We have an order from a group of school media clubs for a small camera drone: a guarded quadcopter with 3-inch propellers, flown through goggles, that films close to people and through doorways. Students build and mend them with hand tools, a soldering iron and a bench drill. They want to drill and trim spares themselves, and have no extraction for fibre dust. We'd make about 60 a year, as a mid-priced product.

Keep it within 190 mm square over the guard, antennas aside, and 360 g ready to fly. A 9 N push on the guard mustn't bring it into the blades, and a 20 g landing on one corner shouldn't leave anything bent. The action camera (28.5 x 13.1 x 44 mm, 35 g) must go in and out without tools, tilt up at least 30 degrees, and give footage that doesn't shimmer. The pilot's camera should tilt up at least 25 degrees. No lead may get near a blade. Unplugging the pack takes 30 N, and the wiring mustn't feel it.

The clubs already stock the electrics, so fit these: 1505 motors, 3800 rpm/V and 18 A peak, with four M2 holes on a 12 mm circle; 76 mm propellers; a 33 mm square flight controller, 35 A a channel, on the 25.5 mm M2 pattern; a video transmitter 29 mm square and 13 mm high on the 20 mm pattern; a 20 mm wide pilot's camera with M2 side threads; and 14.8 V packs of 58 x 30 x 24 mm and 75 g, with XT30 plugs. The video antenna is an 80 mm mast. Most receivers have a 140 mm T antenna, some have two thin whips. Our shop turns, mills, cuts and folds sheet, welds and prints several plastics, and we have regular suppliers for moulding, casting, rubber, springs and finishing.

# The design

**What the craft has to carry**

My dry-mass budget is 185 g. Adding up the pieces gives nearer 210 g, so I size everything at 210 + 35 + 75 = 320 g.

- Hover: 0.32 × 9.81 / 4 = 0.78 N a rotor.
- Landing at 20 g: 0.32 × 196 = 63 N on one corner, 7 N on the action camera, 15 N on the pack.

**Keeping cameras and blades apart**

1. **Propellers under the plate.** With propellers on top, an action camera level with the front motors has to fit between their discs. Even at the 190 mm limit the motors could be only about 103 mm apart, which leaves 27 mm between 76 mm discs, and the camera is 28.5 mm wide. So the motors hang under one top plate and the payload sits above. The price is blades that run about 10 mm above the ground; the craft should start from a mat.

2. **Motors 81 mm apart.** A 79 mm ring bore leaves 1.5 mm round each propeller. At 81 mm, neighbouring rings share a 2 mm wall and the guard is one piece. Separate rings with 2.6 mm walls would need 84.2 mm and gain nothing.

3. **A flat guard on separate legs.** A one-piece shell would fill about 168 × 168 × 33 mm of a printer's chamber, and one broken leg would scrap it. The flat guard is 3 mm high, and each corner has its own three-legged strut set.

**A guard that yields but stays off the blades**

4. **Powder-printed PA12 for guard and struts.** Soft TPU survives harder crashes, but has about a thirtieth of the stiffness. I estimate that 10 N on a 2.6 mm PA12 rim closes the 1.5 mm gap; in TPU about 0.3 N would. At 60 sets a year, printing also avoids mould tools. The rim's outer wall is 3.6 mm. At 2.6 mm a 9 N push would leave only 1.5 × (1 − 9/10) = 0.15 mm, and a bore printed 0.3 mm too small uses that up. The thicker wall is (3.6 / 2.6)³ = 2.65 times as stiff. Even if three quarters of the give is in the legs, it falls from 1.35 to 1.35 × (0.75 + 0.25 / 2.65) = 1.14 mm, for about 1 g more.

5. **Legs that snap in.** The legs arch over the blades, 3.6 mm deep at the hub and about 2.5 mm at the ring. Their tips pass through the guard and become the feet. Behind each foot a leaf springs into a rebate. Clicking in strains it by 1.5 × 0.82 × 0.68 / 8.6² = 1.1 %. A fingernail frees it.

**One plate that holds everything**

6. **Top plate in 3 mm 7075-T6.** Carbon laminate would save about 19 g over both plates, but its dust rules it out for these clubs. I estimate 390 MPa at the rear in the corner landing, against a yield of about 500. Stress goes with 1/t², so 2.5 mm would see about 560 MPa. Windows take out weight.

7. **A 24 mm gap between the plates.** It holds the 13 mm transmitter, 5.1 mm of air, 0.9 mm of transistors, the 1.6 mm controller board and 3.4 mm of grommet. It also puts the blade tips inside the ring's height.

8. **Transmitter set diamond-wise.** Square-on, its corners would reach 37.8 mm from the rotor axes, inside the 38 mm blades. Turned 45 degrees, its sides stay 4.8 mm clear of the discs. The 2 mm bottom plate is hollowed to the ring bores, so nothing blocks the outflow.

**Steady footage, quick camera changes**

9. **Cage on a floating base.** Hover is at about 17,700 rpm, or 295 Hz, and a rigid mount would pass that straight to the camera. Four bought silicone dampers carry the base; a friction hinge with an M3 bolt carries the cage and allows 0 to 35 degrees. The landing puts about 0.14 N·m on the hinge; I estimate that it holds 0.65.

10. **Latches.** The camera enters from behind, foot first, and tips upright until two side latches click. Their strain is 1.5 × 1.1 × 1.4 / 13.7² = 1.2 %. A foam cushion takes up the play.

11. **Pilot's camera between two cheeks.** The upper screws are its pivot. The lower ones clamp in arc slots, whose ends stop it at 0 and 30 degrees.

**Rotors and supply**

12. **Motors.** The motor constant is 60 / (2π × 3800) = 2.5 mN·m/A, so 10 A gives 0.025 N·m and 18 A gives 0.045. I estimate 4 N a rotor at 40,000 rpm for 0.031 N·m. Hover then needs 0.006 N·m, and rated torque gives about 3.2 N, four times hover. The motor's own two ball bearings carry the rotor. Each 35 A controller channel covers the 18 A peak.

13. **Battery plug.** A panel-mount XT30 has its flange under the top plate, so pulling the pack's plug up presses the flange against metal and leaves the leads alone. It is sold as a 30 A connector, and the controller lets the pack give 45 A for 5 s, then 30 A; how warm it gets at full throttle is to be tested, and if it overheats both limits must come down.

14. **Leads and antennas.** Motor wires run under the arms. The camera's lead passes through a guide on its bracket, and the mast's lead through a printed bush in the plate. One holder at the tail takes the mast, the T antenna and, if wanted, two whips.

**How the pieces are made**

- Both plates: drilled and routed from 7075-T6 sheet in one set-up each, then anodised. Inner corners suit a small cutter.
- Standoffs: turned from 4 mm 7075-T6 bar, tapped M2 at both ends.
- Guard, strut sets, cage, cage base, camera bracket, antenna holder: powder-printed PA12, turned in the chamber so that the guard's rings, the cage's latches and the bracket's cheeks bend along the layers.
- Grip pad and cushion: laser-cut from 2 mm rubber and foam.
- Bought: dampers, grommets, strap, tape, screws, nuts and the electrics. One M2 × 8 with a nylon patch serves motors, propellers, upper standoff ends, bracket and holder; adhesive thread lock would crack polycarbonate propeller hubs.

**Order of assembly**

1. Pull the dampers into the top plate; glue on the grip pad.
2. Fit the bracket and pilot's camera while its side screws can be reached straight on, then the antenna holder.
3. At each corner, fit strut set, motor and four screws.
4. Thread the strap; fit battery plug and controller. Turn the frame over and solder.
5. Fit receiver, standoffs and antennas.
6. Push the guard onto the twelve feet.
7. Screw on the bottom plate with the transmitter, then plug in its three leads through the rings.
8. Fit cage base and cage, and last the propellers.

Propellers come off from below with two screws each. To change a strut set, take off the propellers, unplug the transmitter, remove the bottom plate and guard, and undo four motor screws.

**Check against the brief**

- 190 mm square: met, 168.2 mm over the eyes.
- 360 g: met by calculation, about 320 g. The 185 g dry budget is overrun by about 25 g.
- 9 N push: to be tested; contact is estimated at about 12 N, taking three quarters of the give to be in the legs. At 9 N 1.5 − 1.14 = 0.36 mm is left, or 0.21 mm with a bore printed 0.3 mm too small. The legs' share is my assumption, so the push has to be measured on a printed guard with its legs.
- 20 g corner landing: to be tested. Estimates are 390 of 500 MPa in the plate and 34 of 42 MPa in the legs. A tilted craft sets down its outermost foot first, so the legs must also be worked out with all 63 N there, and deepened if that bends them.
- Action camera: tool-free, met; 35 degrees, met; shimmer, to be tested. The plate's first modes are estimated at 290 to 410 Hz, so hover sits at their edge. Propellers must be balanced. Before release the plate's windows or thickness must change until its modes clear 295 Hz, and the dampers' own frequency be worked out: they isolate only above √2 times it.
- Pilot's camera: met, 30 degrees. Once the legs are on, tilting needs a bent 1.3 mm key.
- Leads clear of blades: routed so; to be checked on the first craft.
- Unplugging at 30 N: met, the plate takes it: 30 N on about 55 mm² of flange is 0.5 MPa.
- Stocked parts: met, with M2 holes on a 12 mm circle and on 25.5 and 20 mm squares, and 20.2 mm between the camera's cheeks.
- Mending and trimming by students: met for the plates, with no fibre dust.
- Mid price: not costed; the pieces must be priced at 60 sets a year before release.

Weak spots, open until the clubs say whether they can live with them: a flat drop of 10 cm is about the most that legs and rings take without a set, a foot bears about 19 N of skid, and a hard crash will break PA12 where TPU would bounce. A broken ring bares a turning blade close to people, so the controller must cut all four motors when it senses a crash; its threshold has to be found by test, so that brushing a door frame doesn't drop the craft.

The crash cut-off is a setting in the controller, to be found on the first craft, away from people; no club gets a craft or a kit before it is set.

design.py (build123d, millimetres) builds the pieces and their assembly, and ends with product, the parts list, where each made piece names the folder of its shop programs. Its other words: bodies: what moves as one, the first standing still; joins: how the copies of a body hold; joints: a tree, each at 0 in the pose drawn; holds_by: the pair that keeps a setting, or hand, or load; stops: copies that meet at the end of a range; springs: their two ends; cables: drawn only; order: each copy with the way it comes from, and how far; show: about six seconds of the product at work; flexes: a piece that bends as the hinge; in_place: wound, tied or threaded where it sits; carries: the load of its use; yearly: how many are made in a year; spec: the ratings, loads, sizes and flows of such a product; drives: what moves each axis; tools: tool points with their payload; balances: it walks, flies, swims or balances. Part 1 of 2:

FILE: design.py
"""A guarded 3-inch pusher quadcopter. Nose toward -y, feet on z = 0."""
from math import asin, cos, degrees, radians, sin, sqrt, tan

from build123d import *


# ---- Layout
PITCH = 81
HALF = PITCH / 2
DECK = 36                       # upper face of the top plate
TOP_T, BOTTOM_T = 3, 2
UNDER = DECK - TOP_T
STANDOFF_D, STANDOFF_L = 4, 24
STANDOFF_THREAD, STANDOFF_DRILL, STANDOFF_CHAMFER, STANDOFF_MOUTH = 6, 7.5, 0.25, 2.2
FLOOR = UNDER - STANDOFF_L      # upper face of the bottom plate, underside of the guard
SIDE_POST, END_POST = 23.5, 25.5
POSTS = [(SIDE_POST, 0), (0, END_POST), (-SIDE_POST, 0), (0, -END_POST)]
# x, y, the way out along the diagonal, and the spin seen from above (+1 anticlockwise)
ROTORS = [(-HALF, -HALF, 225, 1), (HALF, -HALF, 315, -1), (HALF, HALF, 45, 1), (-HALF, HALF, 135, -1)]

# ---- Screws
M2, M2_PITCH, M2_TAP, M2_CLEAR = 2, 0.4, 1.6, 2.2
BUTTON_D, BUTTON_H, BUTTON_KEY = 3.5, 1.3, 1.3  # ISO 7380 form
M3, M3_PITCH, M3_CLEAR = 3, 0.5, 3.3
M2_NUT, M3_NUT = (4, 1.6, 2.2), (5.5, 2.4, 4)  # ISO 10511 lock nuts: across flats, height of the hexagon, height in all
PLAY, NUT_PLAY, LEAD_IN = 0.3, 0.1, 0.4  # across a printed eye; across a nut's pocket; chamfer at a mouth
PEG_D, PEG_H, PEG_HOLE = 2, 1.3, 1.6  # printed pegs that locate a piece on the top plate; depth of a blind hole for one

# ---- Top plate; outlines are the right half, as (x, y, corner radius)
CORNER_R = 1.2
MOTOR_CIRCLE, MOTOR_BORE = 12, 6  # motor face: 4 x M2 on a 12 mm circle
PAD_R, LOBE_R, PAD_BLEND = 6.2, 2.7, 2.5
RAIL_IN, RAIL_OUT = 22.8, 25.6
NOSE, TAIL, TAIL_HALF = -42, 72, 9.8
PLATE_OUTLINE = [(18, NOSE, 0), (24, -37.7, 0), (31.2, -37.7, CORNER_R), (32.2, -HALF, 0), (HALF, -HALF, 0),
                 (HALF, -31.9, 0), (36, -31.9, 5), (RAIL_OUT, -20.5, 2),
                 (RAIL_OUT, 18.5, 4), (36, 33.6, CORNER_R), (HALF, 34.5, 0), (HALF, 46, 0), (33.5, 44.9, 3),
                 (17.5, 56.2, 4), (14.5, 57.8, 4), (TAIL_HALF, 61.5, 2), (TAIL_HALF, TAIL, 3)]
REAR_WINDOW = [(31.5, 41.3, 1.5), (17.5, 51.3, 5), (7, 51.3, CORNER_R), (7, 37, CORNER_R), (10.3, 37, 2), (25, 27, 2.5), (31.5, 36, 2)]
SIDE_WINDOW = [(12, 31, CORNER_R), (12, 17, 2), (16, 15, 2), (16, 3.5, 2), (RAIL_IN, 3.5, 2), (RAIL_IN, 23, 2)]
FRONT_WINDOW = [(32, -34.3, CORNER_R), (22.5, -24.5, 2), (15, -24.5, 2), (15, -34.3, 2)]
TAIL_SLOT = [(1.3, 39.5, CORNER_R), (4.5, 39.5, CORNER_R), (4.5, 55.5, CORNER_R), (1.3, 55.5, CORNER_R)]
SPARE_HOLES = [(12.3, 56), (10, 54), (9.7, 34.7), (12.7, 32.3)]
SPARE_D = 1.8
BOARD_HOLES, SMALL_BOARD_HOLES = 25.5, 20  # the two standard square M2 board patterns
STRAP_SLOTS, STRAP_SLOT = (2, 21.5), (16.6, 2.6)
USB_Y, USB_WINDOW = -6.5, (13, 8)  # room for a USB-C plug
NOSE_WINDOW, NOSE_WINDOW_Y = (16, 7), -18.5
COAX_Y, COAX_D = 63.2, 4.6      # the mast's lead goes down here, in a bush that is the holder's pilot
XT30_Y, XT30_SLOT, XT30_SCREWS = 32, (10.6, 5.6), 15  # the battery plug comes up through here

# ---- Bottom plate, all
TIP_R, VENT_D = 3, 14

# ---- Guard and struts
# The rim is a light bumper. At 2.6 mm, 10 N would bring it to the blade tips, so its outer wall is thicker than the walls inside.
RING_BORE, RING_WALL, RIM_WALL, RING_H, RING_EDGE, BRIDGE_R = 79, 2.6, 3.6, 3, 0.4, 44
RING_IN, RING_OUT, RIM_OUT, RING_TOP = RING_BORE / 2, RING_BORE / 2 + RING_WALL, RING_BORE / 2 + RIM_WALL, FLOOR + RING_H
WELL = 40                       # opening round the video unit
LEG_ANGLES = (-70, 0, 70)
LUG_W, LUG_OUT = 8.2, 46.5
EYE_W, EYE_MOUTH = 5.3, (40.5, 45.8)  # radii of the funnel that takes the foot's tip
EYE_IN, EYE_OUT, EYE_THROAT, REBATE = 41.1, 44.9, 1.3, (0.8, 0.7)  # the tongue fills the throat; the barb stands in the rebate under it
HUB_D, HUB_T = 17.6, 2
HUB_CLEAR = 2.4                 # ISO 273 medium, for the motor's screws in the printed hub
SPIGOT_D, SPIGOT_BORE, HUB_PEG = MOTOR_BORE - PLAY, 4.1, 5.5  # spigot and peg put the hub on its pad one way only
LEG_W, LEG_START, ARCH_R = 4, 11, 37
LEG_ROOT, HOLLOW_R = 3.6, 35.4  # 3.6 deep at the hub and 2.5 at the ring, for a 10 cm drop
TONGUE_W, SOLE_W, SOLE, TOE = 5, 4, (44.6, 45.4), (46.4, 1.6)  # the foot splays to its toe, and is bevelled in to its sole
FOOT_T = 2.5                    # the foot's thickness under the ring
BARB, BARB_T, BARB_ROOT, BARB_PLAY, BARB_GAP = 0.75, 0.9, 1.5, 0.4, 0.5
SHOULDER_W, SHOULDER_H = 7, 4

# ---- Motor 1505 and propeller, which the builder adds to the frame, measured down from the mounting face
MOTOR_Z = UNDER - HUB_T
MOTOR_D, MOTOR_H, MOTOR_BASE_T = 19.4, 14.5, 3.4
MOTOR_LOBE, LEAD_EXIT = 3.7, (6, 4.4)
STATOR_D, STATOR_H, STATOR_TOP, STATOR_TEETH, STATOR_BORE = 15, 5, 5.6, 9, 6
BEARING_D, BEARING_H, SHAFT_D, BEARING_TOPS = 5, 2.5, 2, (1.5, 8.5)
BELL_TOP, BELL_WALL, BELL_FLOOR, BELL_BOSS, MAGNETS, AIR_GAP = 4.4, 0.9, 1.2, 9, 12, 0.2
PROP_D, PROP_HUB_D, PROP_HUB_H, PROP_BORE, PROP_HOLES = 76, 9.6, 5.5, 1.5, 5  # T-mount: 1.5 bore, 2 x M2 at 5
# radius, chord, thickness, blade angle, depth under the hub's seat
BLADE = [(3.6, 4.6, 1.5, 35, 2.8), (10, 7.5, 1.1, 35, 3), (18, 10, 0.9, 28, 3.6), (27, 10, 0.8, 21, 4.4), (34, 7.5, 0.7, 17, 5),
         (PROP_D / 2 - 0.1, 3.5, 0.6, 15, 5.3)]

# ---- Dampers and cage base
DAMPER_X, DAMPER_YS = 21.75, (-39.5, -17)
DAMPERS = [(side * DAMPER_X, y) for y in DAMPER_YS for side in (-1, 1)]
DAMPER_D, DAMPER_NECK, DAMPER_BORE, DAMPER_LIP, DAMPER_GAP, DAMPER_WAIST = 8.5, 5.5, 3, 1.5, 7.5, 7.2
EAR_R, BASE_T, BASE_WAIST, BASE_RAIL = 4.75, 2, 19.4, 17
RIB_IN, RIB_H = 14.5, 2         # ribs on the rails
BASE_Z = DECK + DAMPER_GAP
SWAY = 2.6                      # degrees that the base nods on its dampers, 1 mm at the front pair
HINGE_Y, HINGE_Z = -23, 51.5
FINGER_R, FINGER_T, FINGER_GAP, FORK_HALF = 5, 3, 0.15, 10.5  # action-camera hinge: 3 mm fingers
FINGER_X = FINGER_T + FINGER_GAP
FINGER_ROOT = HINGE_Z - BASE_Z - BASE_T - PLAY  # the cage's fingers reach down to just above the deck
BOLT_L, BOLT_FLANGE, BOLT_HEAD, BOLT_KEY = 25, (6.9, 0.7), (5.2, 1.65), 2  # ISO 7380-2 form
NUT_SUNK = 2.4

# ---- Cage, upright about its hinge
CAGE_TILT, CAGE_RANGE = 10, (0, 35)
CAGE_W, CAGE_D, CAGE_H, CAGE_WALL, CAGE_EDGE = 32.4, 17, 50, 1.8, 1
CAGE_FRONT, CAGE_BACK, CAGE_TOP, SILL, SILL_T = -25, -6, 40, 0.5, 1.2
HOOD, HOOD_D, HOOD_R, HOOD_WALL, HOOD_EDGE, LENS_WINDOW, LENS_DROP = (33.4, 32.4), 4, 7.5, 2.4, 0.6, 24.5, 16.8
VENTS, VENT_PITCH, VENT_SIZE, VENT_Z = 8, 3.5, (2.2, 2.6), -2
BUTTON_WINDOW, BUTTON_Z = (8, 14), 13
ACTION_W, ACTION_T, ACTION_H = 28.5, 13.1, 44  # the stripped action camera's body; its lens may be 18 across and 8 proud
CUSHION, CUSHION_T, CUSHION_Z, CUSHION_SUNK, SQUEEZE = (24, 6), 2, 6.5, 0.8, 0.6  # foam, squeezed 30% by the camera
LATCH_Z, LATCH_H, LATCH_T, LATCH_GAP = 29.5, 11, 1.1, 0.6
HOOK, HOOK_LAND, HOOK_RAMP, PINCH = 1.2, 0.6, 3, 0.2
ROOF_PLAY, ROOF_RAMP = 0.1, 8   # the roof slopes down to the camera's upper front edge
ROOF_LEAD = (5.5, 0.9)          # a lead-in under its rear edge lets the lens pass
CAGE_FLOOR = CAGE_TOP - CAGE_H + CAGE_WALL
CUSHION_SEAT = CAGE_FRONT + CAGE_WALL - CUSHION_SUNK
ACTION_BACK = CUSHION_SEAT + CUSHION_T - SQUEEZE + ACTION_T
HEEL_R, HEEL_REACH = 1.5, 6.5   # stops the cage on its base

# ---- Pilot's camera, level about its pivot, and its bracket
PIVOT_Y, PIVOT_Z, CLAMP_R = -59, 33.5, 6
CAM_TILT, CAM_RANGE = 15, (0, 30)
CAM_W, CAM_L, CAM_FLAT, CAM_SIDE, CAM_THREAD = 20, 13, 13.5, 10, 3  # standard 20 mm camera, M2 in its sides
CAM_BACK, CAM_BACK_SIZE = 4.5, (11, 9)
FILTER_D, FILTER_T, GLASS_D, PETAL_W, PETAL_L, TAB_L = 19.8, 4, 15.5, 9.5, 2.5, 4.5
CHEEK_IN, CHEEK_T, CHEEK_LEAD = CAM_W / 2 + 0.1, 2.9, -66.5  # ahead of CHEEK_LEAD the cheeks open out for the camera
BRACKET_BACK, BRACKET_T, CHEEK_ROOT, BRACKET_SCREWS = -31, 4.5, 9, [(-6, -36.5), (6, -36.5)]
BRACKET_PEGS = [(-11, -38), (11, -38)]
BRACKET_FORK = [(4, -41), (CHEEK_IN, -48.5)]
GUIDE_X, GUIDE_Z, GUIDE_L, GUIDE_D, GUIDE_BORE, GUIDE_MOUTH = 3.5, 26.5, 2.6, 5.4, 2.2, 1.3  # keeps the camera's lead off the blades
CHEEK = [(BRACKET_BACK, UNDER, 0), (-48, UNDER, 2), (-54, 39.5, 3), (-61.5, 39.5, 4), (-69.5, 24, 3), (-66, 21.5, 3),
         (-55, 21.5, 6), (-42, UNDER - CHEEK_ROOT, 6), (BRACKET_BACK, UNDER - CHEEK_ROOT, 0)]

# ---- Antenna holder, about the point between its screws, and the antennas
HOLDER_Y, HOLDER_SCREWS, HOLDER_SEAT = 64, 14.8, 2
HOLDER_FRONT, HOLDER_BACK, HOLDER_T, HOLDER_EDGE, HOLDER_NOTCH = -3.2, 7.5, 3.8, 0.8, (3.5, 1.6)
HOLDER_PEG = 5.5
MAST_ANGLE, MAST_FOOT, MAST_SOCKET, MAST_SEAT, SOCKET_D = 50, (0, 1, 3), 11.5, 2, 5.6
MAST_BORE, COAX_HOLE, MAST_CORE = 3, 2.6, 2.2  # the plain bore is 0.3 smaller than the mast's soft sleeve
MAST_D, MAST_L, DOME_D, DOME_H, CROWN_D, COLLAR_D, COLLAR_H = 3.3, 78.5, 16.6, 8.2, 11, 5.4, 3.6
TWIN_FOOT, TWIN_WAY, TWIN_L, TWIN_D = (2.2, 0, 2), (0.43, 0.6, 0.67), 13.8, (4.6, 7.6)  # spare sockets for twin antennas
TWIN_EDGE = 1.6
WING = [(1.5, 6.5, 9.6, 0, 4.5), (5, 6, 12.3, 0, 7), (9, 6.8, 12.5, 0, 8.5), (12.5, 7.6, 11.2, 0, 8.4)]  # y, x from, x to, z from, z to
CLIP_Y, CLIP_Z, CLIP_X, CLIP_W, CLIP_D = 15, 5, 9.4, 3.2, 8
CLIP_BORE, CLIP_MOUTH = 3.5, 3.2  # both squeeze the T antenna's soft body
TEE_SPAN, TEE_WIRE, TEE_TIP, TEE_BODY, TEE_HUB = 140, 1.3, (2.6, 11), (3.8, 35), (8, 5, 4.2)

# ---- Strap
STRAP_W, STRAP_T, LOOP_R, LOOP_Y, LOOP_Z = 16, 1.2, 14, 12.5, 11  # the loop's centre, above the top plate
BAND_W, BAND_T = 11, 0.4        # the band that is sewn along its middle
GRIP_PAD, GRIP_T = (15, 14), 2

# ---- Electronics, all
FC_SIZE, FC_T, FC_DROP, GROMMET_D, GROMMET_NECK, GROMMET_LIP = 33, 1.6, 3.4, 4.6, 3, 1.5
FC_Z = UNDER - FC_DROP - FC_T
PHASE_PADS, PAD_X, PAD_H = (3.4, 6, 8.6), 15.4, 0.3
VTX_SIZE, VTX_H, VTX_THREAD, VTX_PORT_Z = 29, 13, 4.5, 9.5
CAP_SIZE, CAP_X, CAP_Y, CAP_LEGS, CAP_LEG_D = (8, 20), 9.6, 19.5, 3.5, 0.6
XT30_SIZE, XT30_PINS, XT30_FLANGE = (10.2, 5.2, 6), 5, (20, 6.4, 3)  # XT30 for panel mounting, with two M2 inserts in its flange
BOOT_D, BOOT_L, BOOT_SPLAY = 3.6, 3.5, 12  # a boot covers each solder cup and turns its lead forward
LEAD_D, LEAD_X, MINUS_X, PLUS_X = 2.7, 3.75, -1.1, 4.4  # 16 AWG; where the leads pass the rear standoff; their pads
PAD_Z = FC_Z - PAD_H
LEAD_Z = PAD_Z - LEAD_D / 2
PLUG_L, PLUG_BODY, PLUG_IN, PLUG_KEY, PLUG_GRIP, SOCKET = 5, 2.8, 2.8, 0.5, 0.04, (4.2, 2.9)  # socket length and height
SIX_WAY, FOUR_WAY, MICRO_COAX = (7, 1.9), (5, 1.9), (13, 1.2)  # sections: JST SH, and 26 ways at 0.4, which fit none but their own sockets
COAX_POST, COAX_CUP, COAX_TAIL, COAX_GRIP = (1.5, 0.8), (2, 1.2), 2.6, 0.01  # MHF4
COAX_RECESS, COAX_SUNK = (16, 3), 0.6
RX_SIZE, RX_Y, TAPE_SIZE, CAP_TAPE_Y, TAPE_SQUEEZE = (9.6, 14, 3.2), 70.5, (6, 7.5, 2), 25.4, 0.3
RX_TOP = UNDER - TAPE_SIZE[2]
CAP_Z = UNDER - 2 * TAPE_SIZE[2] + TAPE_SQUEEZE - CAP_SIZE[0] / 2

UP, DOWN = (Align.CENTER, Align.CENTER, Align.MIN), (Align.CENTER, Align.CENTER, Align.MAX)
FLIP = Rot(180, 0, 0)


def polar(radius, angle, x=0, y=0):
    return x + radius * cos(radians(angle)), y + radius * sin(radians(angle))


def both_sides(points):
    return [(side * x, y) for x, y in points for side in (-1, 1)]


def square(size, turn=0):
    """The four holes of a board pattern."""
    return [polar(size / sqrt(2), 45 + turn + 90 * k) for k in range(4)]


def mirrored(points):
    return [(-x, y, r) for x, y, r in reversed(points)]


def rounded(points):
    """A face through (x, y, corner radius)."""
    area = sum(a[0] * b[1] - b[0] * a[1] for a, b in zip(points, points[1:] + points[:1]))
    with BuildSketch(mode=Mode.PRIVATE) as shape:
        Polygon(*[p[:2] for p in points[::1 if area > 0 else -1]], align=None)
        for x, y, r in points:
            if r:
                fillet(shape.vertices().sort_by_distance((x, y, 0))[0], r)
    return shape.sketch


def sharp_corners(shape):
    """The vertices at which an outline turns without a radius."""
    ways = {}
    for edge in shape.edges():
        for end in (0, 1):
            ways.setdefault(tuple(round(v, 3) for v in edge @ end), []).append(edge % end)
    return [shape.vertices().sort_by_distance(at)[0] for at, (a, b) in ways.items() if a.cross(b).length > 0.01]


def peg(d=PEG_D, height=PEG_H):
    """A locating peg with its lead-in, standing on z = 0."""
    with BuildPart(mode=Mode.PRIVATE) as pin:
        Cylinder(d / 2, height, align=UP)
        chamfer(pin.edges().sort_by(Axis.Z)[-1], PLAY)
    return pin.part


def motor_foot():
    """The outline of a motor's foot: four lobes, and the leads' exit toward -x."""
    with BuildSketch(mode=Mode.PRIVATE) as foot:
        Circle(MOTOR_CIRCLE / 2 - 0.8)
        SlotCenterToCenter(MOTOR_CIRCLE, MOTOR_LOBE, rotation=45)
        SlotCenterToCenter(MOTOR_CIRCLE, MOTOR_LOBE, rotation=-45)
        with Locations((-MOTOR_CIRCLE / 2, 0)):
            Rectangle(*LEAD_EXIT)
    return foot.sketch


# Drilled holes of the plates, by diameter
MOTOR_CENTRES = [(x, y) for x, y, *_ in ROTORS]
MOTOR_SCREWS = [polar(MOTOR_CIRCLE / 2, 90 * k, x, y) for x, y in MOTOR_CENTRES for k in range(4)]
HOLDER_HOLES = both_sides([(HOLDER_SCREWS / 2, HOLDER_Y)])
PLUG_HOLES = both_sides([(XT30_SCREWS / 2, XT30_Y)])
PEG_HOLES = BRACKET_PEGS + [(0, HOLDER_Y + HOLDER_PEG)]
HUB_PEG_HOLES = [polar(-HUB_PEG, out, x, y) for x, y, out, _ in ROTORS]  # blind, from below
TOP_HOLES = {M2_CLEAR: MOTOR_SCREWS + POSTS + square(BOARD_HOLES) + square(SMALL_BOARD_HOLES) + BRACKET_SCREWS + HOLDER_HOLES + PLUG_HOLES + PEG_HOLES,
             SPARE_D: both_sides(SPARE_HOLES), COAX_D: [(0, COAX_Y)], DAMPER_NECK: DAMPERS, MOTOR_BORE: MOTOR_CENTRES}
BOTTOM_HOLES = {M2_CLEAR: POSTS + square(BOARD_HOLES, 45) + square(SMALL_BOARD_HOLES, 45)}


# ---------------------------------------------------------------- made pieces
def make_top_plate():
    with BuildSketch() as pad:
        Circle(PAD_R)
        with PolarLocations(MOTOR_CIRCLE / 2, 4):
            Circle(LOBE_R)
        fillet(sharp_corners(pad.sketch), PAD_BLEND)
    with BuildPart() as plate:
        with BuildSketch() as outline:
            add(rounded(PLATE_OUTLINE + mirrored(PLATE_OUTLINE)))
            with Locations(*MOTOR_CENTRES):
                add(pad.sketch)
            with Locations(*DAMPERS[:2]):
                Circle(EAR_R)
            fillet(sharp_corners(outline.sketch), CORNER_R)
            for window in (REAR_WINDOW, SIDE_WINDOW, FRONT_WINDOW, TAIL_SLOT):
                add([rounded(window), rounded(mirrored(window))], mode=Mode.SUBTRACT)
            with Locations(*[(0, y) for y in STRAP_SLOTS]):
                SlotOverall(*STRAP_SLOT, mode=Mode.SUBTRACT)
            with Locations((0, USB_Y)):
                RectangleRounded(*USB_WINDOW, 2, mode=Mode.SUBTRACT)
            with Locations((0, NOSE_WINDOW_Y)):
                RectangleRounded(*NOSE_WINDOW, 2, mode=Mode.SUBTRACT)
            with Locations((0, XT30_Y)):
                RectangleRounded(*XT30_SLOT, CORNER_R, mode=Mode.SUBTRACT)
        extrude(amount=TOP_T)
        for d, places in TOP_HOLES.items():
            with Locations(*places):
                Hole(d / 2)
        with Locations(*HUB_PEG_HOLES):
            Cylinder(M2_CLEAR / 2, PEG_HOLE, align=UP, mode=Mode.SUBTRACT)
    return plate.part


def make_bottom_plate():
    """A four-pointed floor whose hollow sides lie under the rings, clear of the propellers' wash."""
    with BuildPart() as plate:
        with BuildSketch() as outline:
            Rectangle(2 * (SIDE_POST + TIP_R + 1), 2 * (END_POST + TIP_R))
            with Locations(*MOTOR_CENTRES):
                Circle(RING_IN, mode=Mode.SUBTRACT)
            fillet(outline.vertices(), 2)
            Circle(VENT_D / 2, mode=Mode.SUBTRACT)
        extrude(amount=BOTTOM_T)
        for d, places in BOTTOM_HOLES.items():
            with Locations(*places):
                Hole(d / 2)
    return plate.part


def make_standoff():
    with BuildPart() as post:
        Cylinder(STANDOFF_D / 2, STANDOFF_L, align=UP)
        chamfer(post.edges().filter_by(GeomType.CIRCLE), STANDOFF_CHAMFER)
        with Locations(Plane.XY.offset(STANDOFF_L), Plane.XY.reverse()):
            Hole(M2_TAP / 2, STANDOFF_DRILL)
            CounterSinkHole(M2 / 2, STANDOFF_MOUTH / 2, STANDOFF_THREAD, 90)
    return post.part


def make_guard():
    """Four rings that share their walls, four hollow bridges, twelve eyes for the struts and four for the standoffs."""
    span = degrees(asin(HALF / (RIM_OUT + BRIDGE_R)))
    bridge = HALF + HALF / tan(radians(span))
    eyes = [Location((x, y), out + leg) for x, y, out, _ in ROTORS for leg in LEG_ANGLES]
    with BuildSketch() as gaps:
        Rectangle(WELL, WELL)
        with PolarLocations(HALF, 4):
            Polygon((0, 0), (HALF, -HALF / 2), (HALF, HALF / 2), align=None)
        with Locations(*MOTOR_CENTRES):
            Circle(RING_OUT, mode=Mode.SUBTRACT)
        with PolarLocations(bridge, 4):
            Circle(BRIDGE_R + RING_WALL, mode=Mode.SUBTRACT)
        fillet(gaps.vertices(), 0.5)
    with BuildPart() as eye:
        with BuildSketch(Plane.XZ):
            Polygon((EYE_IN - REBATE[0], 0), (EYE_OUT, 0), (EYE_OUT, EYE_THROAT), (EYE_MOUTH[1], RING_H), (EYE_MOUTH[0], RING_H),
                    (EYE_IN, EYE_THROAT), (EYE_IN, REBATE[1]), (EYE_IN - REBATE[0], REBATE[1]), align=None)
        extrude(amount=EYE_W / 2, both=True)
    with BuildPart() as guard:
        with BuildSketch():
            with BuildLine():
                for turn in range(0, 360, 90):
                    CenterArc(polar(bridge, turn), BRIDGE_R, turn + 180 - span, 2 * span)
                    CenterArc(polar(HALF * sqrt(2), turn + 45), RIM_OUT, turn - span, 90 + 2 * span)
            make_face()
            with Locations(*MOTOR_CENTRES):
                Circle(RING_IN, mode=Mode.SUBTRACT)
            add(gaps.sketch, mode=Mode.SUBTRACT)
        extrude(amount=RING_H)
        fillet(guard.edges().group_by(Axis.Z)[-1], RING_EDGE)
        with BuildSketch(), Locations(*[place * Pos(LUG_OUT, 0) for place in eyes]):
            RectangleRounded(LUG_OUT - RING_IN - RING_EDGE, LUG_W, 0.8, align=(Align.MAX, Align.CENTER))
        extrude(amount=RING_H)
        with Locations(*eyes):
            add(eye.part, mode=Mode.SUBTRACT)
        with Locations(*[(x, y, RING_H) for x, y in POSTS]):
            CounterSinkHole((STANDOFF_D + PLAY) / 2, (STANDOFF_D + PLAY) / 2 + LEAD_IN, counter_sink_angle=90)
    return guard.part


def make_strut_set():
    """A hub whose rim takes the motor's foot one way only, and three arched legs that stand out under the ring as feet.

    Each sole finds the funnel of its eye, which bends the leg in. The tongue then fills the eye, and the barb, a leaf that rises
    from the sole, springs into the rebate, where it is caught both ways however the leg bends. A fingernail on the leaf frees it.
    """
    inner, outer, mouth_in = EYE_IN + PLAY / 2, EYE_OUT - PLAY / 2, EYE_MOUTH[0] + PLAY / 2
    tip = (EYE_IN - BARB, FLOOR + REBATE[1] - BARB_PLAY)
    root = SOLE[0] + BARB_T + (tip[0] - SOLE[0]) * BARB_ROOT / tip[1]
    neck, arch = tip[1] + BARB_GAP, LEG_START + sqrt(ARCH_R ** 2 - (RING_TOP - UNDER + ARCH_R) ** 2)
    with BuildSketch() as side:
        with Locations((LEG_START, UNDER - ARCH_R)):
            Circle(ARCH_R)
        with Locations((LEG_START, UNDER - LEG_ROOT - HOLLOW_R)):
            Circle(HOLLOW_R, mode=Mode.SUBTRACT)
        with Locations((LEG_START, RING_TOP)):
            Rectangle(ARCH_R, ARCH_R, align=Align.MIN, mode=Mode.INTERSECT)
        with Locations((LEG_START, UNDER)):
            Rectangle(LEG_START - MOTOR_CIRCLE / 2, LEG_ROOT, align=Align.MAX)
        with Locations((mouth_in, RING_TOP)):
            Rectangle(FOOT_T, FOOT_T, align=Align.MIN)
        Polygon((mouth_in, RING_TOP), (inner, FLOOR + EYE_THROAT), (inner, neck), (outer - FOOT_T, neck), (root + BARB_GAP, BARB_ROOT), (root, BARB_ROOT),
                (tip[0] + BARB_T, tip[1]), tip, (SOLE[0], 0), (SOLE[1], 0), TOE, (outer, FLOOR),
                (outer, FLOOR + EYE_THROAT), (arch, RING_TOP), align=None)
    front = [(SOLE_W / 2, 0, 1.2), (TONGUE_W / 2, FLOOR, 0), (TONGUE_W / 2, RING_TOP, 0), (SHOULDER_W / 2, RING_TOP, 0), (SHOULDER_W / 2, RING_TOP + 1, 0),
             (LEG_W / 2, RING_TOP + SHOULDER_H, 4), (LEG_W / 2, DECK, 0)]
    with BuildPart() as leg:
        with BuildSketch(Plane.XZ):
            add(side.sketch)
        extrude(amount=SHOULDER_W, both=True)
        with BuildSketch(Plane.YZ):
            add(rounded(front + mirrored(front)))
        extrude(amount=LEG_START + ARCH_R, mode=Mode.INTERSECT)
    with BuildPart() as struts:
        with Locations((0, 0, UNDER)):
            Cylinder(HUB_D / 2, LEG_ROOT, align=DOWN)
            add(peg(SPIGOT_D))
        with Locations((-HUB_PEG, 0, UNDER)):
            add(peg())
        with Locations(*[Rot(0, 0, angle) for angle in LEG_ANGLES]):
            add(leg.part)
        with BuildSketch(Plane.XY.offset(MOTOR_Z)):
            add(motor_foot())
            offset(amount=PLAY / 2)
        extrude(amount=HUB_T - LEG_ROOT, mode=Mode.SUBTRACT)
        Hole(SPIGOT_BORE / 2)
        with PolarLocations(MOTOR_CIRCLE / 2, 4, 45):
            Hole(HUB_CLEAR / 2)
    return struts.part


def make_cage_base():
    """A U-shaped deck on the dampers with three hinge fingers; the cage hangs between its rails. Origin under the hinge."""
    front, rear = (y - HINGE_Y for y in DAMPER_YS)
    height = HINGE_Z - BASE_Z
    side = [(BASE_RAIL, CAGE_BACK, 0.7), (BASE_RAIL, front, 0), (DAMPER_X + EAR_R, front, 0), (BASE_WAIST, (front + rear) / 2, 10),
            (DAMPER_X + EAR_R, rear, 0), (DAMPER_X, rear + EAR_R, 0)]
    with BuildPart() as base:
        with BuildSketch():
            add(rounded(side + mirrored(side)))
            with Locations(*[(x, y - HINGE_Y) for x, y in DAMPERS]):
                Circle(EAR_R)
                Circle(DAMPER_NECK / 2, mode=Mode.SUBTRACT)
        extrude(amount=BASE_T)
        with BuildSketch(Plane.XY.offset(BASE_T)):
            add(rounded(side + mirrored(side)))
            Rectangle(2 * RIB_IN, 4 * DAMPER_X, mode=Mode.SUBTRACT)
            with Locations(*[(x, y - HINGE_Y) for x, y in DAMPERS]):
                Circle(EAR_R + 0.2, mode=Mode.SUBTRACT)
            with Locations((0, (front + rear) / 2)):
                Rectangle(4 * DAMPER_X, rear - front - EAR_R, mode=Mode.INTERSECT)
        extrude(amount=RIB_H)
        with BuildSketch(Plane.YZ):
            with Locations((0, height)):
                Circle(FINGER_R)
            Polygon((-FINGER_R, BASE_T), (FINGER_R + 3, BASE_T), (FINGER_R, height), (-FINGER_R, height), align=None)
        extrude(amount=FORK_HALF, both=True)
        with Locations(*[(side * FINGER_X, 0, BASE_T) for side in (-1, 1)]):
            Box(FINGER_T + 2 * FINGER_GAP, 4 * FINGER_R, 4 * FINGER_R, align=UP, mode=Mode.SUBTRACT)
        chamfer(base.edges().filter_by(GeomType.CIRCLE).filter_by(lambda e: abs(e.radius - FINGER_R) < 0.01 and e.center().Z > height), LEAD_IN)
        nut_face = Plane((FORK_HALF, 0, height), x_dir=(0, 0, 1), z_dir=(1, 0, 0))
        with Locations(nut_face):
            Hole(M3_CLEAR / 2)
        with BuildSketch(nut_face):
            RegularPolygon((M3_NUT[0] + NUT_PLAY) / 2, 6, major_radius=False)
        extrude(amount=-NUT_SUNK, mode=Mode.SUBTRACT)
    return base.part


def make_cage():
    """An open-backed box for the action camera, which goes in from behind at any tilt, with no tool and the hinge left tight.

    Leaning back 35 degrees, its foot goes over the sill into the pocket; it is then tipped upright under the roof until both latches
    click behind it. The cushion keeps it against their square hooks and the pocket's heel. Spreading the latches' tails lets it tip out.
    The hood shields its lens. Origin on the hinge.
    """
    front = Plane.XZ.offset(-CAGE_FRONT)
    lens = (0, CAGE_TOP - LENS_DROP)
    roof, eave, face, inside = CAGE_TOP - CAGE_WALL, CAGE_FRONT + CAGE_D, CAGE_FRONT + CAGE_WALL, CAGE_W / 2 - CAGE_WALL
    grip, tail = ACTION_W / 2 - PINCH, ACTION_BACK + HOOK_LAND + HOOK_RAMP
    latch = [(inside, face, 0), (grip, ACTION_BACK, 0), (grip - HOOK, ACTION_BACK, 0), (grip - HOOK, ACTION_BACK + HOOK_LAND, 0),
             (inside + HOOK_LAND, tail, 0), (CAGE_W / 2 - PLAY, tail, 0), (grip + LATCH_T, ACTION_BACK, 0), (inside + LATCH_T, face, 0)]
    heel = polar(HEEL_REACH, CAGE_RANGE[1] - degrees(asin((HINGE_Z - BASE_Z - BASE_T - HEEL_R) / HEEL_REACH)))
    with BuildPart() as cage:
        with BuildSketch(front), Locations((0, CAGE_TOP - CAGE_H / 2)):
            RectangleRounded(CAGE_W, CAGE_H, CAGE_EDGE)
        extrude(amount=CAGE_FRONT - CAGE_BACK)
        with BuildSketch(Plane.YZ):   # the sides narrow from the sill to the roof
            Polygon((CAGE_BACK, SILL), (CAGE_BACK, CAGE_TOP), (eave, CAGE_TOP), (eave, LATCH_Z - LATCH_H), align=None)
        extrude(amount=CAGE_W, both=True, mode=Mode.SUBTRACT)
        with BuildSketch(front), Locations(lens):
            RectangleRounded(*HOOD, HOOD_R)
            RectangleRounded(HOOD[0] - 2 * HOOD_WALL, HOOD[1] - 2 * HOOD_WALL, HOOD_R - HOOD_WALL, mode=Mode.SUBTRACT)
        extrude(amount=HOOD_D)
        chamfer(cage.faces().sort_by(Axis.Y)[0].edges(), HOOD_EDGE)
        with BuildSketch(Plane.YZ):   # the camera's room
            Polygon((face, CAGE_FLOOR), (ACTION_BACK, CAGE_FLOOR), (CAGE_BACK - SILL_T, SILL), (0, SILL), (0, roof + ROOF_LEAD[1]), (eave, roof + ROOF_LEAD[1]),
                    (eave - ROOF_LEAD[0], roof), (face + ROOF_RAMP, roof), (face, CAGE_FLOOR + ACTION_H + ROOF_PLAY), align=None)
        extrude(amount=inside, both=True, mode=Mode.SUBTRACT)
        with BuildSketch(front):
            with Locations(lens):
                RectangleRounded(LENS_WINDOW, LENS_WINDOW, HOOD_R - 3)
            with Locations((0, VENT_Z)), GridLocations(VENT_PITCH, 0, VENTS, 1):
                Rectangle(*VENT_SIZE)
        extrude(amount=-CAGE_WALL, mode=Mode.SUBTRACT)
        with BuildSketch(Plane.XZ.offset(-face)), Locations((0, CUSHION_Z)):
            RectangleRounded(CUSHION[0] + PLAY, CUSHION[1] + PLAY, 1)
        extrude(amount=CUSHION_SUNK, mode=Mode.SUBTRACT)
        with BuildSketch(Plane.YZ):
            with Locations((CAGE_FRONT + CAGE_D / 2, BUTTON_Z)):
                RectangleRounded(*BUTTON_WINDOW, 3)
            with Locations((face, LATCH_Z)):
                Rectangle(CAGE_D, LATCH_H + 2 * LATCH_GAP, align=(Align.MIN, Align.CENTER))
        extrude(amount=CAGE_W, both=True, mode=Mode.SUBTRACT)
        with BuildSketch(Plane.XY.offset(LATCH_Z)):
            add([rounded(latch), rounded(mirrored(latch))])
        extrude(amount=LATCH_H / 2, both=True)
        for side in (-1, 1):
            with BuildSketch(Plane.YZ.offset(side * FINGER_X)):
                Circle(FINGER_R)
                Polygon((CAGE_BACK, -FINGER_ROOT), (0, -FINGER_R), (0, SILL), (CAGE_BACK, SILL), align=None)
                SlotCenterPoint((heel[0] / 2, heel[1] / 2), heel, 2 * HEEL_R)
                Circle(M3_CLEAR / 2, mode=Mode.SUBTRACT)
            extrude(amount=FINGER_T / 2, both=True)
    return cage.part


def make_cushion():
    with BuildPart() as pad:
        with BuildSketch():
            RectangleRounded(*CUSHION, 1)
        extrude(amount=CUSHION_T)
    return pad.part


def make_camera_bracket():
    """A forked foot under the nose and two cheeks. The upper screw is the pivot; the lower clamps in a slot, whose ends are the stops."""
    fork = [(x, y, 0) for x, y in BRACKET_FORK] + [(CHEEK_IN, BRACKET_BACK, 0)]
    slack = degrees((M2_CLEAR - M2) / 2 / CLAMP_R)
    with BuildPart() as bracket:
        with BuildSketch(Plane.XY.offset(UNDER)):
            add(rounded(fork + mirrored(fork)))
        extrude(amount=-BRACKET_T)
        for side in (-1, 1):
            with BuildSketch(Plane.YZ.offset(side * CHEEK_IN)):
                add(rounded(CHEEK))
                with Locations((PIVOT_Y, PIVOT_Z)):
                    Circle(M2_CLEAR / 2, mode=Mode.SUBTRACT)
                with BuildLine(mode=Mode.PRIVATE):
                    swing = CenterArc((PIVOT_Y, PIVOT_Z), CLAMP_R, 270 - CAM_RANGE[1] + slack, CAM_RANGE[1] - CAM_RANGE[0] - 2 * slack)
                SlotArc(swing, M2_CLEAR, mode=Mode.SUBTRACT)
            extrude(amount=side * CHEEK_T)
            with BuildSketch(Plane.XY.offset(PIVOT_Z)), Locations((side * CHEEK_IN, CHEEK_LEAD)):
                add(rounded([(0, 0, 0), (0, -4, 0), (side, -4, 0)]))
            extrude(amount=CAM_W, both=True, mode=Mode.SUBTRACT)
        with Locations(*BRACKET_SCREWS):
            Hole(M2_CLEAR / 2)
        with BuildSketch(Plane.XY.offset(UNDER - BRACKET_T)), Locations(*BRACKET_SCREWS):
            RegularPolygon((M2_NUT[0] + NUT_PLAY) / 2, 6, major_radius=False, rotation=30)
        extrude(amount=M2_NUT[2], mode=Mode.SUBTRACT)
        with BuildSketch(Plane.XZ.offset(-BRACKET_BACK)), Locations((GUIDE_X, GUIDE_Z)):
            Circle(GUIDE_D / 2)
            Rectangle(GUIDE_D, GUIDE_D / 2, align=(Align.CENTER, Align.MIN))
            Circle(GUIDE_BORE / 2, mode=Mode.SUBTRACT)
            Rectangle(GUIDE_MOUTH, GUIDE_D, align=(Align.CENTER, Align.MAX), mode=Mode.SUBTRACT)
        extrude(amount=GUIDE_L)
        with Locations(*[(x, y, UNDER) for x, y in BRACKET_PEGS]):
            add(peg())
    return bracket.part


MAST = Plane(MAST_FOOT, x_dir=(1, 0, 0), z_dir=(0, *polar(1, MAST_ANGLE)))


def make_antenna_holder():
    """A foot with the mast's socket, two spare sockets in a V, and two wings that end in clips for the T antenna."""
    twins = [Plane((side * TWIN_FOOT[0], *TWIN_FOOT[1:]), z_dir=(side * TWIN_WAY[0], *TWIN_WAY[1:])) for side in (-1, 1)]
    with BuildPart() as horn:
        Cone(TWIN_D[0] / 2, TWIN_D[1] / 2, TWIN_L, align=UP)
        fillet(horn.edges().sort_by(Axis.Z)[-1], TWIN_EDGE)
    with BuildPart() as holder:
        with BuildSketch(), Locations((0, HOLDER_FRONT)):
            RectangleRounded(2 * TAIL_HALF, HOLDER_BACK - HOLDER_FRONT, 2, align=(Align.CENTER, Align.MIN))
        extrude(amount=HOLDER_T)
        fillet(holder.edges().group_by(Axis.Z)[-1], HOLDER_EDGE)
        for side in (-1, 1):
            for y, x0, x1, z0, z1 in WING:
                with BuildSketch(Plane.XZ.offset(-y)), Locations((side * (x0 + x1) / 2, (z0 + z1 - 1.5) / 2)):
                    RectangleRounded(x1 - x0, z1 - z0 + 1.5, 0.4 * (x1 - x0))
            loft()
            with BuildSketch(Plane.YZ.offset(side * CLIP_X)), Locations((CLIP_Y, CLIP_Z)):
                Circle(CLIP_D / 2)
            extrude(amount=CLIP_W / 2, both=True)
        with BuildSketch(MAST):
            Circle(SOCKET_D / 2)
        extrude(amount=MAST_SOCKET)
        with BuildSketch(Plane.YZ):   # a web under the sockets
            Polygon((MAST_FOOT[1], HOLDER_T - 1), (HOLDER_BACK, HOLDER_T - 1), (HOLDER_BACK, HOLDER_T + 6), align=None)
        extrude(amount=HOLDER_SCREWS / 2 + 1, both=True)
        with Locations(*twins):
            add(horn.part)
        split(bisect_by=Plane.XY)
        split(bisect_by=Plane.XZ.offset(-HOLDER_FRONT), keep=Keep.BOTTOM)
        with Locations(MAST.offset(MAST_SOCKET)):
            CounterSinkHole(MAST_BORE / 2, MAST_BORE / 2 + LEAD_IN, MAST_SOCKET - MAST_SEAT, 90)
            Hole(COAX_HOLE / 2)
        with Locations(*[twin.offset(TWIN_L) for twin in twins]):
            CounterSinkHole(MAST_BORE / 2, MAST_BORE / 2 + LEAD_IN, TWIN_L / 2, 90)
        with BuildSketch(Plane.YZ), Locations((CLIP_Y, CLIP_Z)):
            Circle(CLIP_BORE / 2)
            Polygon((0, -CLIP_MOUTH / 2), (2, -CLIP_MOUTH / 2), (CLIP_D / 2, -TEE_BODY[0] / 2), (CLIP_D / 2, TEE_BODY[0] / 2), (2, CLIP_MOUTH / 2), (0, CLIP_MOUTH / 2), align=None)
            with Locations((CLIP_D / 2, 0)):
                Rectangle(2, CLIP_D)
        extrude(amount=TEE_BODY[1], both=True, mode=Mode.SUBTRACT)
        with GridLocations(HOLDER_SCREWS, 0, 2, 1):
            Hole(M2_CLEAR / 2)
        with BuildSketch(Plane.XY.offset(HOLDER_SEAT)), PolarLocations(HOLDER_SCREWS / 2 + BUTTON_D / 2, 2):
            SlotCenterToCenter(BUTTON_D, BUTTON_D + 2 * PLAY)
        extrude(amount=MAST_SOCKET, mode=Mode.SUBTRACT)
        with BuildSketch(Plane.XZ.offset(-HOLDER_FRONT)):   # a window on the mast's lead
            Rectangle(*HOLDER_NOTCH, align=(Align.CENTER, Align.MIN))
        extrude(amount=HOLDER_FRONT / 2, mode=Mode.SUBTRACT)
        with Locations(Pos(0, HOLDER_PEG) * FLIP):
            add(peg())
        with Locations(Pos(0, COAX_Y - HOLDER_Y) * FLIP):
            add(peg(COAX_D - PLAY, TOP_T))
            Cylinder(COAX_HOLE / 2, 2 * TOP_T, mode=Mode.SUBTRACT)
    return holder.part


def make_grip_pad():
    with BuildPart() as pad:
        with BuildSketch():
            RectangleRounded(*GRIP_PAD, 2)
        extrude(amount=GRIP_T)
    return pad.part


# ---------------------------------------------------------------- bought pieces
def button_screw(length):
    with BuildPart() as screw:
        with BuildSketch(Plane.XZ):
            with BuildLine():
                Polyline((0.9, BUTTON_H), (0, BUTTON_H), (0, -length), (M2 / 2 - 0.2, -length), (M2 / 2, 0.2 - length), (M2 / 2, 0), (BUTTON_D / 2, 0), (BUTTON_D / 2, 0.3))
                RadiusArc((BUTTON_D / 2, 0.3), (0.9, BUTTON_H), -1.6)
            make_face()
        revolve()
        with BuildSketch(Plane.XY.offset(BUTTON_H)):
            RegularPolygon(BUTTON_KEY / 2, 6, major_radius=False)
        extrude(amount=-0.9, mode=Mode.SUBTRACT)
    return screw.part


def make_short_screw():
    return button_screw(6)


def make_screw():
    return button_screw(8)


def make_long_screw():
    return button_screw(12)


def make_camera_screw():
    return button_screw(5)


def lock_nut(d, across, hexagon, height):
    with BuildPart() as nut:
        with BuildSketch():
            RegularPolygon(across / 2, 6, major_radius=False)
        extrude(amount=hexagon)
        Cylinder(0.47 * across, height, align=UP)
        Hole(d / 2)
    return nut.part


def make_nut():
    return lock_nut(M2, *M2_NUT)


def make_hinge_nut():
    return lock_nut(M3, *M3_NUT)


def make_hinge_bolt():
    (flange_d, flange_h), (head_d, head_h) = BOLT_FLANGE, BOLT_HEAD
    with BuildPart() as bolt:
        with BuildSketch(Plane.XZ):
            with BuildLine():
                Polyline((1.4, head_h), (0, head_h), (0, -BOLT_L), (M3 / 2 - PLAY, -BOLT_L), (M3 / 2, PLAY - BOLT_L), (M3 / 2, 0), (flange_d / 2, 0),
                         (flange_d / 2, flange_h), (head_d / 2, flange_h))
                RadiusArc((head_d / 2, flange_h), (1.4, head_h), -2.5)
            make_face()
        revolve()
        with BuildSketch(Plane.XY.offset(head_h)):
            RegularPolygon(BOLT_KEY / 2, 6, major_radius=False)
        extrude(amount=-1.1, mode=Mode.SUBTRACT)
    return bolt.part


def make_damper():
    """A hollow silicone barrel with a neck and a lip at each end. Origin on the top plate's upper face."""
    lip, neck, top = DAMPER_D / 2, DAMPER_NECK / 2, DAMPER_GAP + BASE_T
    with BuildPart() as damper:
        with BuildSketch(Plane.XZ) as wall:
            with BuildLine():
                Polyline((DAMPER_WAIST / 2, 0), (neck, 0), (neck, -TOP_T), (lip, -TOP_T), (lip, -TOP_T - DAMPER_LIP), (DAMPER_BORE / 2, -TOP_T - DAMPER_LIP), (DAMPER_BORE / 2, 1))
                ThreePointArc((DAMPER_BORE / 2, 1), (lip - 1.3, DAMPER_GAP / 2), (DAMPER_BORE / 2, DAMPER_GAP - 1))
                Polyline((DAMPER_BORE / 2, DAMPER_GAP - 1), (DAMPER_BORE / 2, top + DAMPER_LIP), (lip, top + DAMPER_LIP), (lip, top), (neck, top), (neck, DAMPER_GAP), (DAMPER_WAIST / 2, DAMPER_GAP))
                ThreePointArc((DAMPER_WAIST / 2, DAMPER_GAP), (lip + 0.3, DAMPER_GAP / 2), (DAMPER_WAIST / 2, 0))
            make_face()
            rim = wall.vertices().group_by(Axis.X)[-1].sort_by(Axis.Y)
            fillet([rim[0], rim[-1]], 0.6)
        revolve()
    return damper.part


def make_strap():
    """The empty loop, through both slots, with its lapped end and buckle. Origin on the top plate's upper face."""
    front, rear = STRAP_SLOTS
    with BuildPart() as strap:
        with BuildSketch(Plane.YZ) as band:
            for inset, mode in ((0, Mode.ADD), (STRAP_T, Mode.SUBTRACT)):
                with BuildSketch(mode=mode) as side:
                    with Locations((LOOP_Y, LOOP_Z)):
                        Circle(LOOP_R - inset)
                    with Locations(((front + rear) / 2, -TOP_T - STRAP_T + inset)):
                        Rectangle(rear - front + STRAP_T - 2 * inset, LOOP_Z, align=(Align.CENTER, Align.MIN))
                    fillet(sharp_corners(side.sketch), 0.8 if not inset else 0.3)
            with BuildLine(mode=Mode.PRIVATE):
                lap = CenterArc((LOOP_Y, LOOP_Z), LOOP_R + STRAP_T / 2 - 0.2, 145, 50)
            SlotArc(lap, STRAP_T)
        extrude(amount=STRAP_W / 2, both=True)
        with BuildSketch(Plane.YZ):
            with BuildLine(mode=Mode.PRIVATE):
                crown = CenterArc((LOOP_Y, LOOP_Z), LOOP_R, -20, 168)
            SlotArc(crown, 2 * BAND_T)
        extrude(amount=BAND_W / 2, both=True)
        with Locations((0, LOOP_Y - LOOP_R - 0.6, LOOP_Z - 1)):
            Box(STRAP_W + 4, 2.4, 5)
    return strap.part


def make_motor_base():
    """The motor's foot and bearing tube. Like the other motor parts, about the middle of the mounting face."""
    with BuildPart() as base:
        extrude(motor_foot(), amount=-MOTOR_BASE_T)
        Cylinder(STATOR_BORE / 2, BEARING_TOPS[1] + BEARING_H, align=DOWN)
        Hole(BEARING_D / 2 - 0.5)
        Cylinder(BEARING_D / 2, BEARING_TOPS[0] + BEARING_H, align=DOWN, mode=Mode.SUBTRACT)
        with Locations((0, 0, -BEARING_TOPS[1])):
            Cylinder(BEARING_D / 2, BEARING_H, align=DOWN, mode=Mode.SUBTRACT)
        with PolarLocations(MOTOR_CIRCLE / 2, 4, 45):
            Hole(M2 / 2)
    return base.part


def make_motor_stator():
    with BuildPart() as stator:
        with BuildSketch(Plane.XY.offset(-STATOR_TOP)):
            Circle(STATOR_D / 2)
            with PolarLocations(STATOR_D / 2 - 1.6, STATOR_TEETH, 180 / STATOR_TEETH):
                Rectangle(4, 0.8, mode=Mode.SUBTRACT)
            Circle(STATOR_BORE / 2, mode=Mode.SUBTRACT)
        extrude(amount=-STATOR_H)
        for k in range(STATOR_TEETH):   # the coils
            with BuildSketch(Plane.YZ.rotated((0, 0, 360 * k / STATOR_TEETH)).offset(STATOR_BORE / 2 + 1.2)), Locations((0, -STATOR_TOP - STATOR_H / 2)):
                SlotOverall(STATOR_H + 2.4, 2.1, rotation=90)
            extrude(amount=2.5)
    return stator.part


def make_motor_bearing():
    with BuildPart() as bearing:
        Cylinder(BEARING_D / 2, BEARING_H, align=DOWN)
        Hole(SHAFT_D / 2 + 0.02)
    return bearing.part


def make_motor_bell():
    """Steel ring with twelve magnets, spoked end, propeller seat, shaft and its clip."""
    ring, end = MOTOR_D / 2 - BELL_WALL, MOTOR_H - 1
    with BuildPart() as bell:
        with BuildSketch(Plane.XZ):
            Polygon((0, -0.4), (0, -MOTOR_H - PROP_HUB_H + 1), (PROP_BORE / 2, -MOTOR_H - PROP_HUB_H + 1), (PROP_BORE / 2, -MOTOR_H), (BELL_BOSS / 2, -MOTOR_H),
                    (BELL_BOSS / 2, -end), (ring, -end), (MOTOR_D / 2, 1 - end), (MOTOR_D / 2, -BELL_TOP), (ring, -BELL_TOP), (ring, BELL_FLOOR - end),
                    (BELL_BOSS / 2 - 0.6, BELL_FLOOR - end), (BELL_BOSS / 2 - 0.6, -BEARING_TOPS[1] - BEARING_H - 0.4), (SHAFT_D / 2 + 0.4, -BEARING_TOPS[1] - BEARING_H - 0.4),
                    (SHAFT_D / 2 + 0.4, -BEARING_TOPS[1] - BEARING_H - 0.05), (SHAFT_D / 2, -BEARING_TOPS[1] - BEARING_H - 0.05), (SHAFT_D / 2, 0.05 - BEARING_TOPS[0]),
                    (SHAFT_D / 2 + 0.7, 0.05 - BEARING_TOPS[0]), (SHAFT_D / 2 + 0.7, -1), (SHAFT_D / 2, -1), (SHAFT_D / 2, -0.4), align=None)
        revolve()
        with BuildSketch(Plane.XY.offset(-STATOR_TOP)), PolarLocations(STATOR_D / 2 + AIR_GAP, MAGNETS):
            Rectangle(ring - STATOR_D / 2, 3.2, align=(Align.MIN, Align.CENTER))
        extrude(amount=-STATOR_H)
        with BuildSketch(Plane.XY.offset(-end)), PolarLocations((ring + BELL_BOSS / 2) / 2, 6):
            SlotOverall(4.6, 2.8, rotation=90)
        extrude(amount=BELL_FLOOR, mode=Mode.SUBTRACT)
        with Locations((0, 0, -MOTOR_H)), GridLocations(0, PROP_HOLES, 1, 2):
            Cylinder(M2 / 2, MOTOR_H - BEARING_TOPS[1] - BEARING_H - 0.4, align=UP, mode=Mode.SUBTRACT)
    return bell.part


def make_propeller_cw():
    """Three blades that blow downward when they turn clockwise. Origin on the hub's seat."""
    with BuildPart() as blade:
        for radius, chord, thickness, angle, depth in BLADE:
            with BuildSketch(Plane.YZ.offset(radius)), Locations((0, -depth)):
                Ellipse(chord / 2, thickness / 2, rotation=-angle)
        loft()
    with BuildPart() as prop:
        Cylinder(PROP_HUB_D / 2, PROP_HUB_H, rotation=(0, 0, 60), align=DOWN)
        with PolarLocations(0, 3):
            add(blade.part)
        Hole(PROP_BORE / 2)
        with GridLocations(0, PROP_HOLES, 1, 2):
            Hole(M2_CLEAR / 2)
    return prop.part


def make_propeller_ccw():
    return mirror(make_propeller_cw(), Plane.XZ)

def make_camera():
    """Body, back cap and lens. Origin on the pivot, which lies above the optical axis."""
    axis = Plane.XZ.shift_origin((0, 0, -CLAMP_R / 2))
    side = [(CAM_FLAT / 2, -CAM_W / 2, 1), (CAM_W / 2, -CAM_SIDE / 2, 1), (CAM_W / 2, CAM_SIDE / 2, 1), (CAM_FLAT / 2, CAM_W / 2, 1)]
    with BuildPart() as camera:
        with BuildSketch(axis):
            add(rounded(side + mirrored(side)))
        extrude(amount=CAM_L / 2, both=True)
        for y, grow in ((CAM_L / 2, 5), (CAM_L / 2 + CAM_BACK, 0)):
            with BuildSketch(axis.offset(-y)):
                RectangleRounded(CAM_BACK_SIZE[0] + grow, CAM_BACK_SIZE[1] + grow, 2)
        loft()
        with BuildSketch(axis.offset(CAM_L / 2)):
            Circle(GLASS_D / 2)
        extrude(amount=FILTER_T - 1.4)
        with BuildSketch(Plane.YZ.offset(CAM_W / 2 - CAM_THREAD / 2), Plane.YZ.offset(CAM_THREAD / 2 - CAM_W / 2)), Locations((0, 0), (0, -CLAMP_R)):
            Circle(M2 / 2)
        extrude(amount=CAM_THREAD / 2, both=True, mode=Mode.SUBTRACT)
    return camera.part


def make_filter_ring():
    """The slip-on filter's frame, with a petal above and below and a tab that lies on the camera."""
    seat, face = Plane.XZ.shift_origin((0, 0, -CLAMP_R / 2)).offset(CAM_L / 2), -CAM_L / 2 - FILTER_T
    scallop = [(PETAL_W / 2 + 0.5, face, 0), (PETAL_W / 2 - 1.5, face - PETAL_L - 0.5, 0), (FILTER_D, face - PETAL_L - 0.5, 0), (FILTER_D, face, 0)]
    tab = [(PETAL_W / 2 + 1, 0, 0), (PETAL_W / 2 - 0.5, 0.8, 1), (PETAL_W / 2 - 0.5, TAB_L, 2.8)]
    with BuildPart() as ring:
        with BuildSketch(seat):
            Circle(FILTER_D / 2)
            Circle(GLASS_D / 2, mode=Mode.SUBTRACT)
        extrude(amount=FILTER_T + PETAL_L)
        with BuildSketch(seat.offset(FILTER_T - 0.4)):
            Circle(FILTER_D / 2 - 1.1)
        extrude(amount=FILTER_T, mode=Mode.SUBTRACT)
        with BuildSketch():
            add([rounded(scallop), rounded(mirrored(scallop))])
        extrude(amount=FILTER_D, both=True, mode=Mode.SUBTRACT)
        with BuildSketch(Plane.XY.offset((CAM_W - CLAMP_R) / 2)), Locations((0, -CAM_L / 2)):
            add(rounded(tab + mirrored(tab)))
        extrude(amount=0.8)
        with BuildSketch(seat), Locations((0, CAM_W / 2)):
            Rectangle(PETAL_W - 1, 1.6)
        extrude(amount=FILTER_T - 1)
    return ring.part


def make_filter_glass():
    with BuildPart() as glass:
        with BuildSketch(Plane.XZ.shift_origin((0, 0, -CLAMP_R / 2)).offset(CAM_L / 2 + FILTER_T - 1.4)):
            Circle(GLASS_D / 2)
        extrude(amount=0.8)
    return glass.part


def make_video_antenna():
    """A stiff coaxial stem and the radiator's cap."""
    with BuildPart() as antenna:
        Cylinder(MAST_CORE / 2, MAST_L - DOME_H, align=UP)
        with BuildSketch(Plane.XZ), Locations((0, MAST_L - DOME_H)):
            add(rounded([(0, -COLLAR_H, 0), (COLLAR_D / 2 - 0.4, -COLLAR_H, 0), (COLLAR_D / 2 + 0.3, 0, 1.2), (DOME_D / 2, 0, 1.5),
                         (DOME_D / 2, 0.6 * DOME_H, 7), (CROWN_D / 2, DOME_H, 0), (0, DOME_H, 0)]))
        revolve()
    return antenna.part


def make_mast_sleeve():
    with BuildPart() as sleeve:
        Cylinder(MAST_D / 2, MAST_L - DOME_H - COLLAR_H, align=UP)
        Hole(MAST_CORE / 2)
    return sleeve.part


def make_receiver_antenna():
    (tip_d, tip_l), (body_d, body_l), end = TEE_TIP, TEE_BODY, TEE_SPAN / 2
    side = [(end, 0, 0), (end, tip_d / 2, 0.9), (end - tip_l + 2, tip_d / 2, 0), (end - tip_l, TEE_WIRE / 2, 0), (body_l / 2, TEE_WIRE / 2, 0),
            (body_l / 2 - 1, body_d / 2 - 0.5, 0), (body_l / 2 - 5, body_d / 2, 0)]
    with BuildPart() as antenna:
        with BuildSketch():
            add(rounded(side + mirrored(side)))
        revolve(axis=Axis.X)
        with BuildSketch(Plane.YZ):
            RectangleRounded(*TEE_HUB[1:], 1.5)
        extrude(amount=TEE_HUB[0] / 2, both=True)
    return antenna.part


def mouth(x, y, z, way):
    """The plane of a socket's mouth that faces level in this direction."""
    return Plane((x, y, z), x_dir=(*polar(1, way + 90), 0), z_dir=(*polar(1, way), 0))


# On the controller: receiver, video unit, and 5 V for an action camera. In three sides of the video unit: controller, camera, antenna.
FC_SOCKETS = [mouth(x, y, -SOCKET[1] / 2, way) for x, y, way in ((-6.3, 15.9, 90), (-4.3, -15.9, 270), (4.3, -15.9, 270))]
VTX_SOCKETS = [mouth(*polar(VTX_SIZE / 2, way), VTX_PORT_Z, way) for way in (180, 270, 90)]


def keyed(size, grip=0):
    """A signal plug's section: two cut corners let it in one way only."""
    with BuildSketch(mode=Mode.PRIVATE) as section:
        Rectangle(size[0] + grip, size[1])
        chamfer(section.vertices().group_by(Axis.Y)[0], PLUG_KEY)
    return section.sketch


def signal_plug(size):
    with BuildPart() as plug:
        extrude(keyed(size, PLUG_GRIP), amount=-PLUG_IN, dir=(0, 0, 1))
        Box(size[0] + PLUG_GRIP, PLUG_BODY, PLUG_L - PLUG_IN, align=UP)
    return plug.part


def make_camera_plug():
    return signal_plug(MICRO_COAX)


def make_six_way_plug():
    return signal_plug(SIX_WAY)


def make_four_way_plug():
    return signal_plug(FOUR_WAY)


def make_coax_plug():
    """A cup that goes over its post along -z, with the crimp toward +y."""
    with BuildPart() as plug:
        Cylinder(COAX_CUP[0] / 2, COAX_CUP[1], align=UP)
        Box(COAX_CUP[1], COAX_TAIL, COAX_CUP[1], align=(Align.CENTER, Align.MIN, Align.MIN))
        Cylinder((COAX_POST[0] - COAX_GRIP) / 2, COAX_POST[1], align=UP, mode=Mode.SUBTRACT)
    return plug.part


def make_controller():
    """Flight controller and four speed controllers on one board, with every solder pad on its open underside. Origin in the middle of that face."""
    with BuildPart() as board:
        with BuildSketch():
            RectangleRounded(FC_SIZE, FC_SIZE, 3)
            with Locations(*square(BOARD_HOLES)):
                Circle(GROMMET_NECK / 2, mode=Mode.SUBTRACT)
        extrude(amount=FC_T)
        with Locations((0, 0, FC_T)):
            with Locations((0, 5.5)):
                Box(10, 10, 1.4, align=UP)      # processor
            with Locations((-9, 4), (9, 4), (-9, -4), (9, -4)):
                Box(4, 4, 0.9, align=UP)        # motor processors and gate drivers
            with Locations((-5, -13), (0, -13), (5, -13)):
                Box(3.5, 3, 1.2, align=UP)      # inertial sensor, log memory, 5 V regulator
        with BuildSketch(Plane.XY.offset(FC_T)), Locations((0, USB_Y)):
            SlotOverall(9, 3.3)
            SlotOverall(8.4, 2.6, mode=Mode.SUBTRACT)
        extrude(amount=6.2)                     # upright USB-C socket
        with GridLocations(3.8, 4.2, 6, 4):
            Box(3.3, 3.3, 0.9, align=DOWN)      # 24 transistors
        with Locations(*[(sx * PAD_X, sy * y) for sx in (-1, 1) for sy in (-1, 1) for y in PHASE_PADS]):
            Box(2.2, 2, PAD_H, align=DOWN)      # motor pads
        with Locations((MINUS_X, PAD_X - 0.5), (PLUS_X, PAD_X - 0.5)):
            Box(3.2, 3.2, PAD_H, align=DOWN)    # battery pads
        with Locations((CAP_X, PAD_X + 0.4)), GridLocations(CAP_LEGS, 0, 2, 1):
            Box(1.6, 1.4, PAD_H, align=DOWN)    # capacitor pads, across the battery's
        for socket, size in zip(FC_SOCKETS, (FOUR_WAY, SIX_WAY, FOUR_WAY)):
            with BuildSketch(socket):
                Rectangle(size[0] + 1, SOCKET[1])
            extrude(amount=-SOCKET[0])
            extrude(socket * keyed(size), amount=-PLUG_IN, mode=Mode.SUBTRACT)
    return board.part


def make_grommet():
    with BuildPart() as grommet:
        Cylinder(GROMMET_D / 2, GROMMET_LIP, align=DOWN)
        Cylinder(GROMMET_NECK / 2, FC_T, align=UP)
        with Locations((0, 0, FC_T)):
            Cylinder(GROMMET_D / 2, FC_DROP, align=UP)
        Hole(M2 / 2 + 0.05)
    return grommet.part
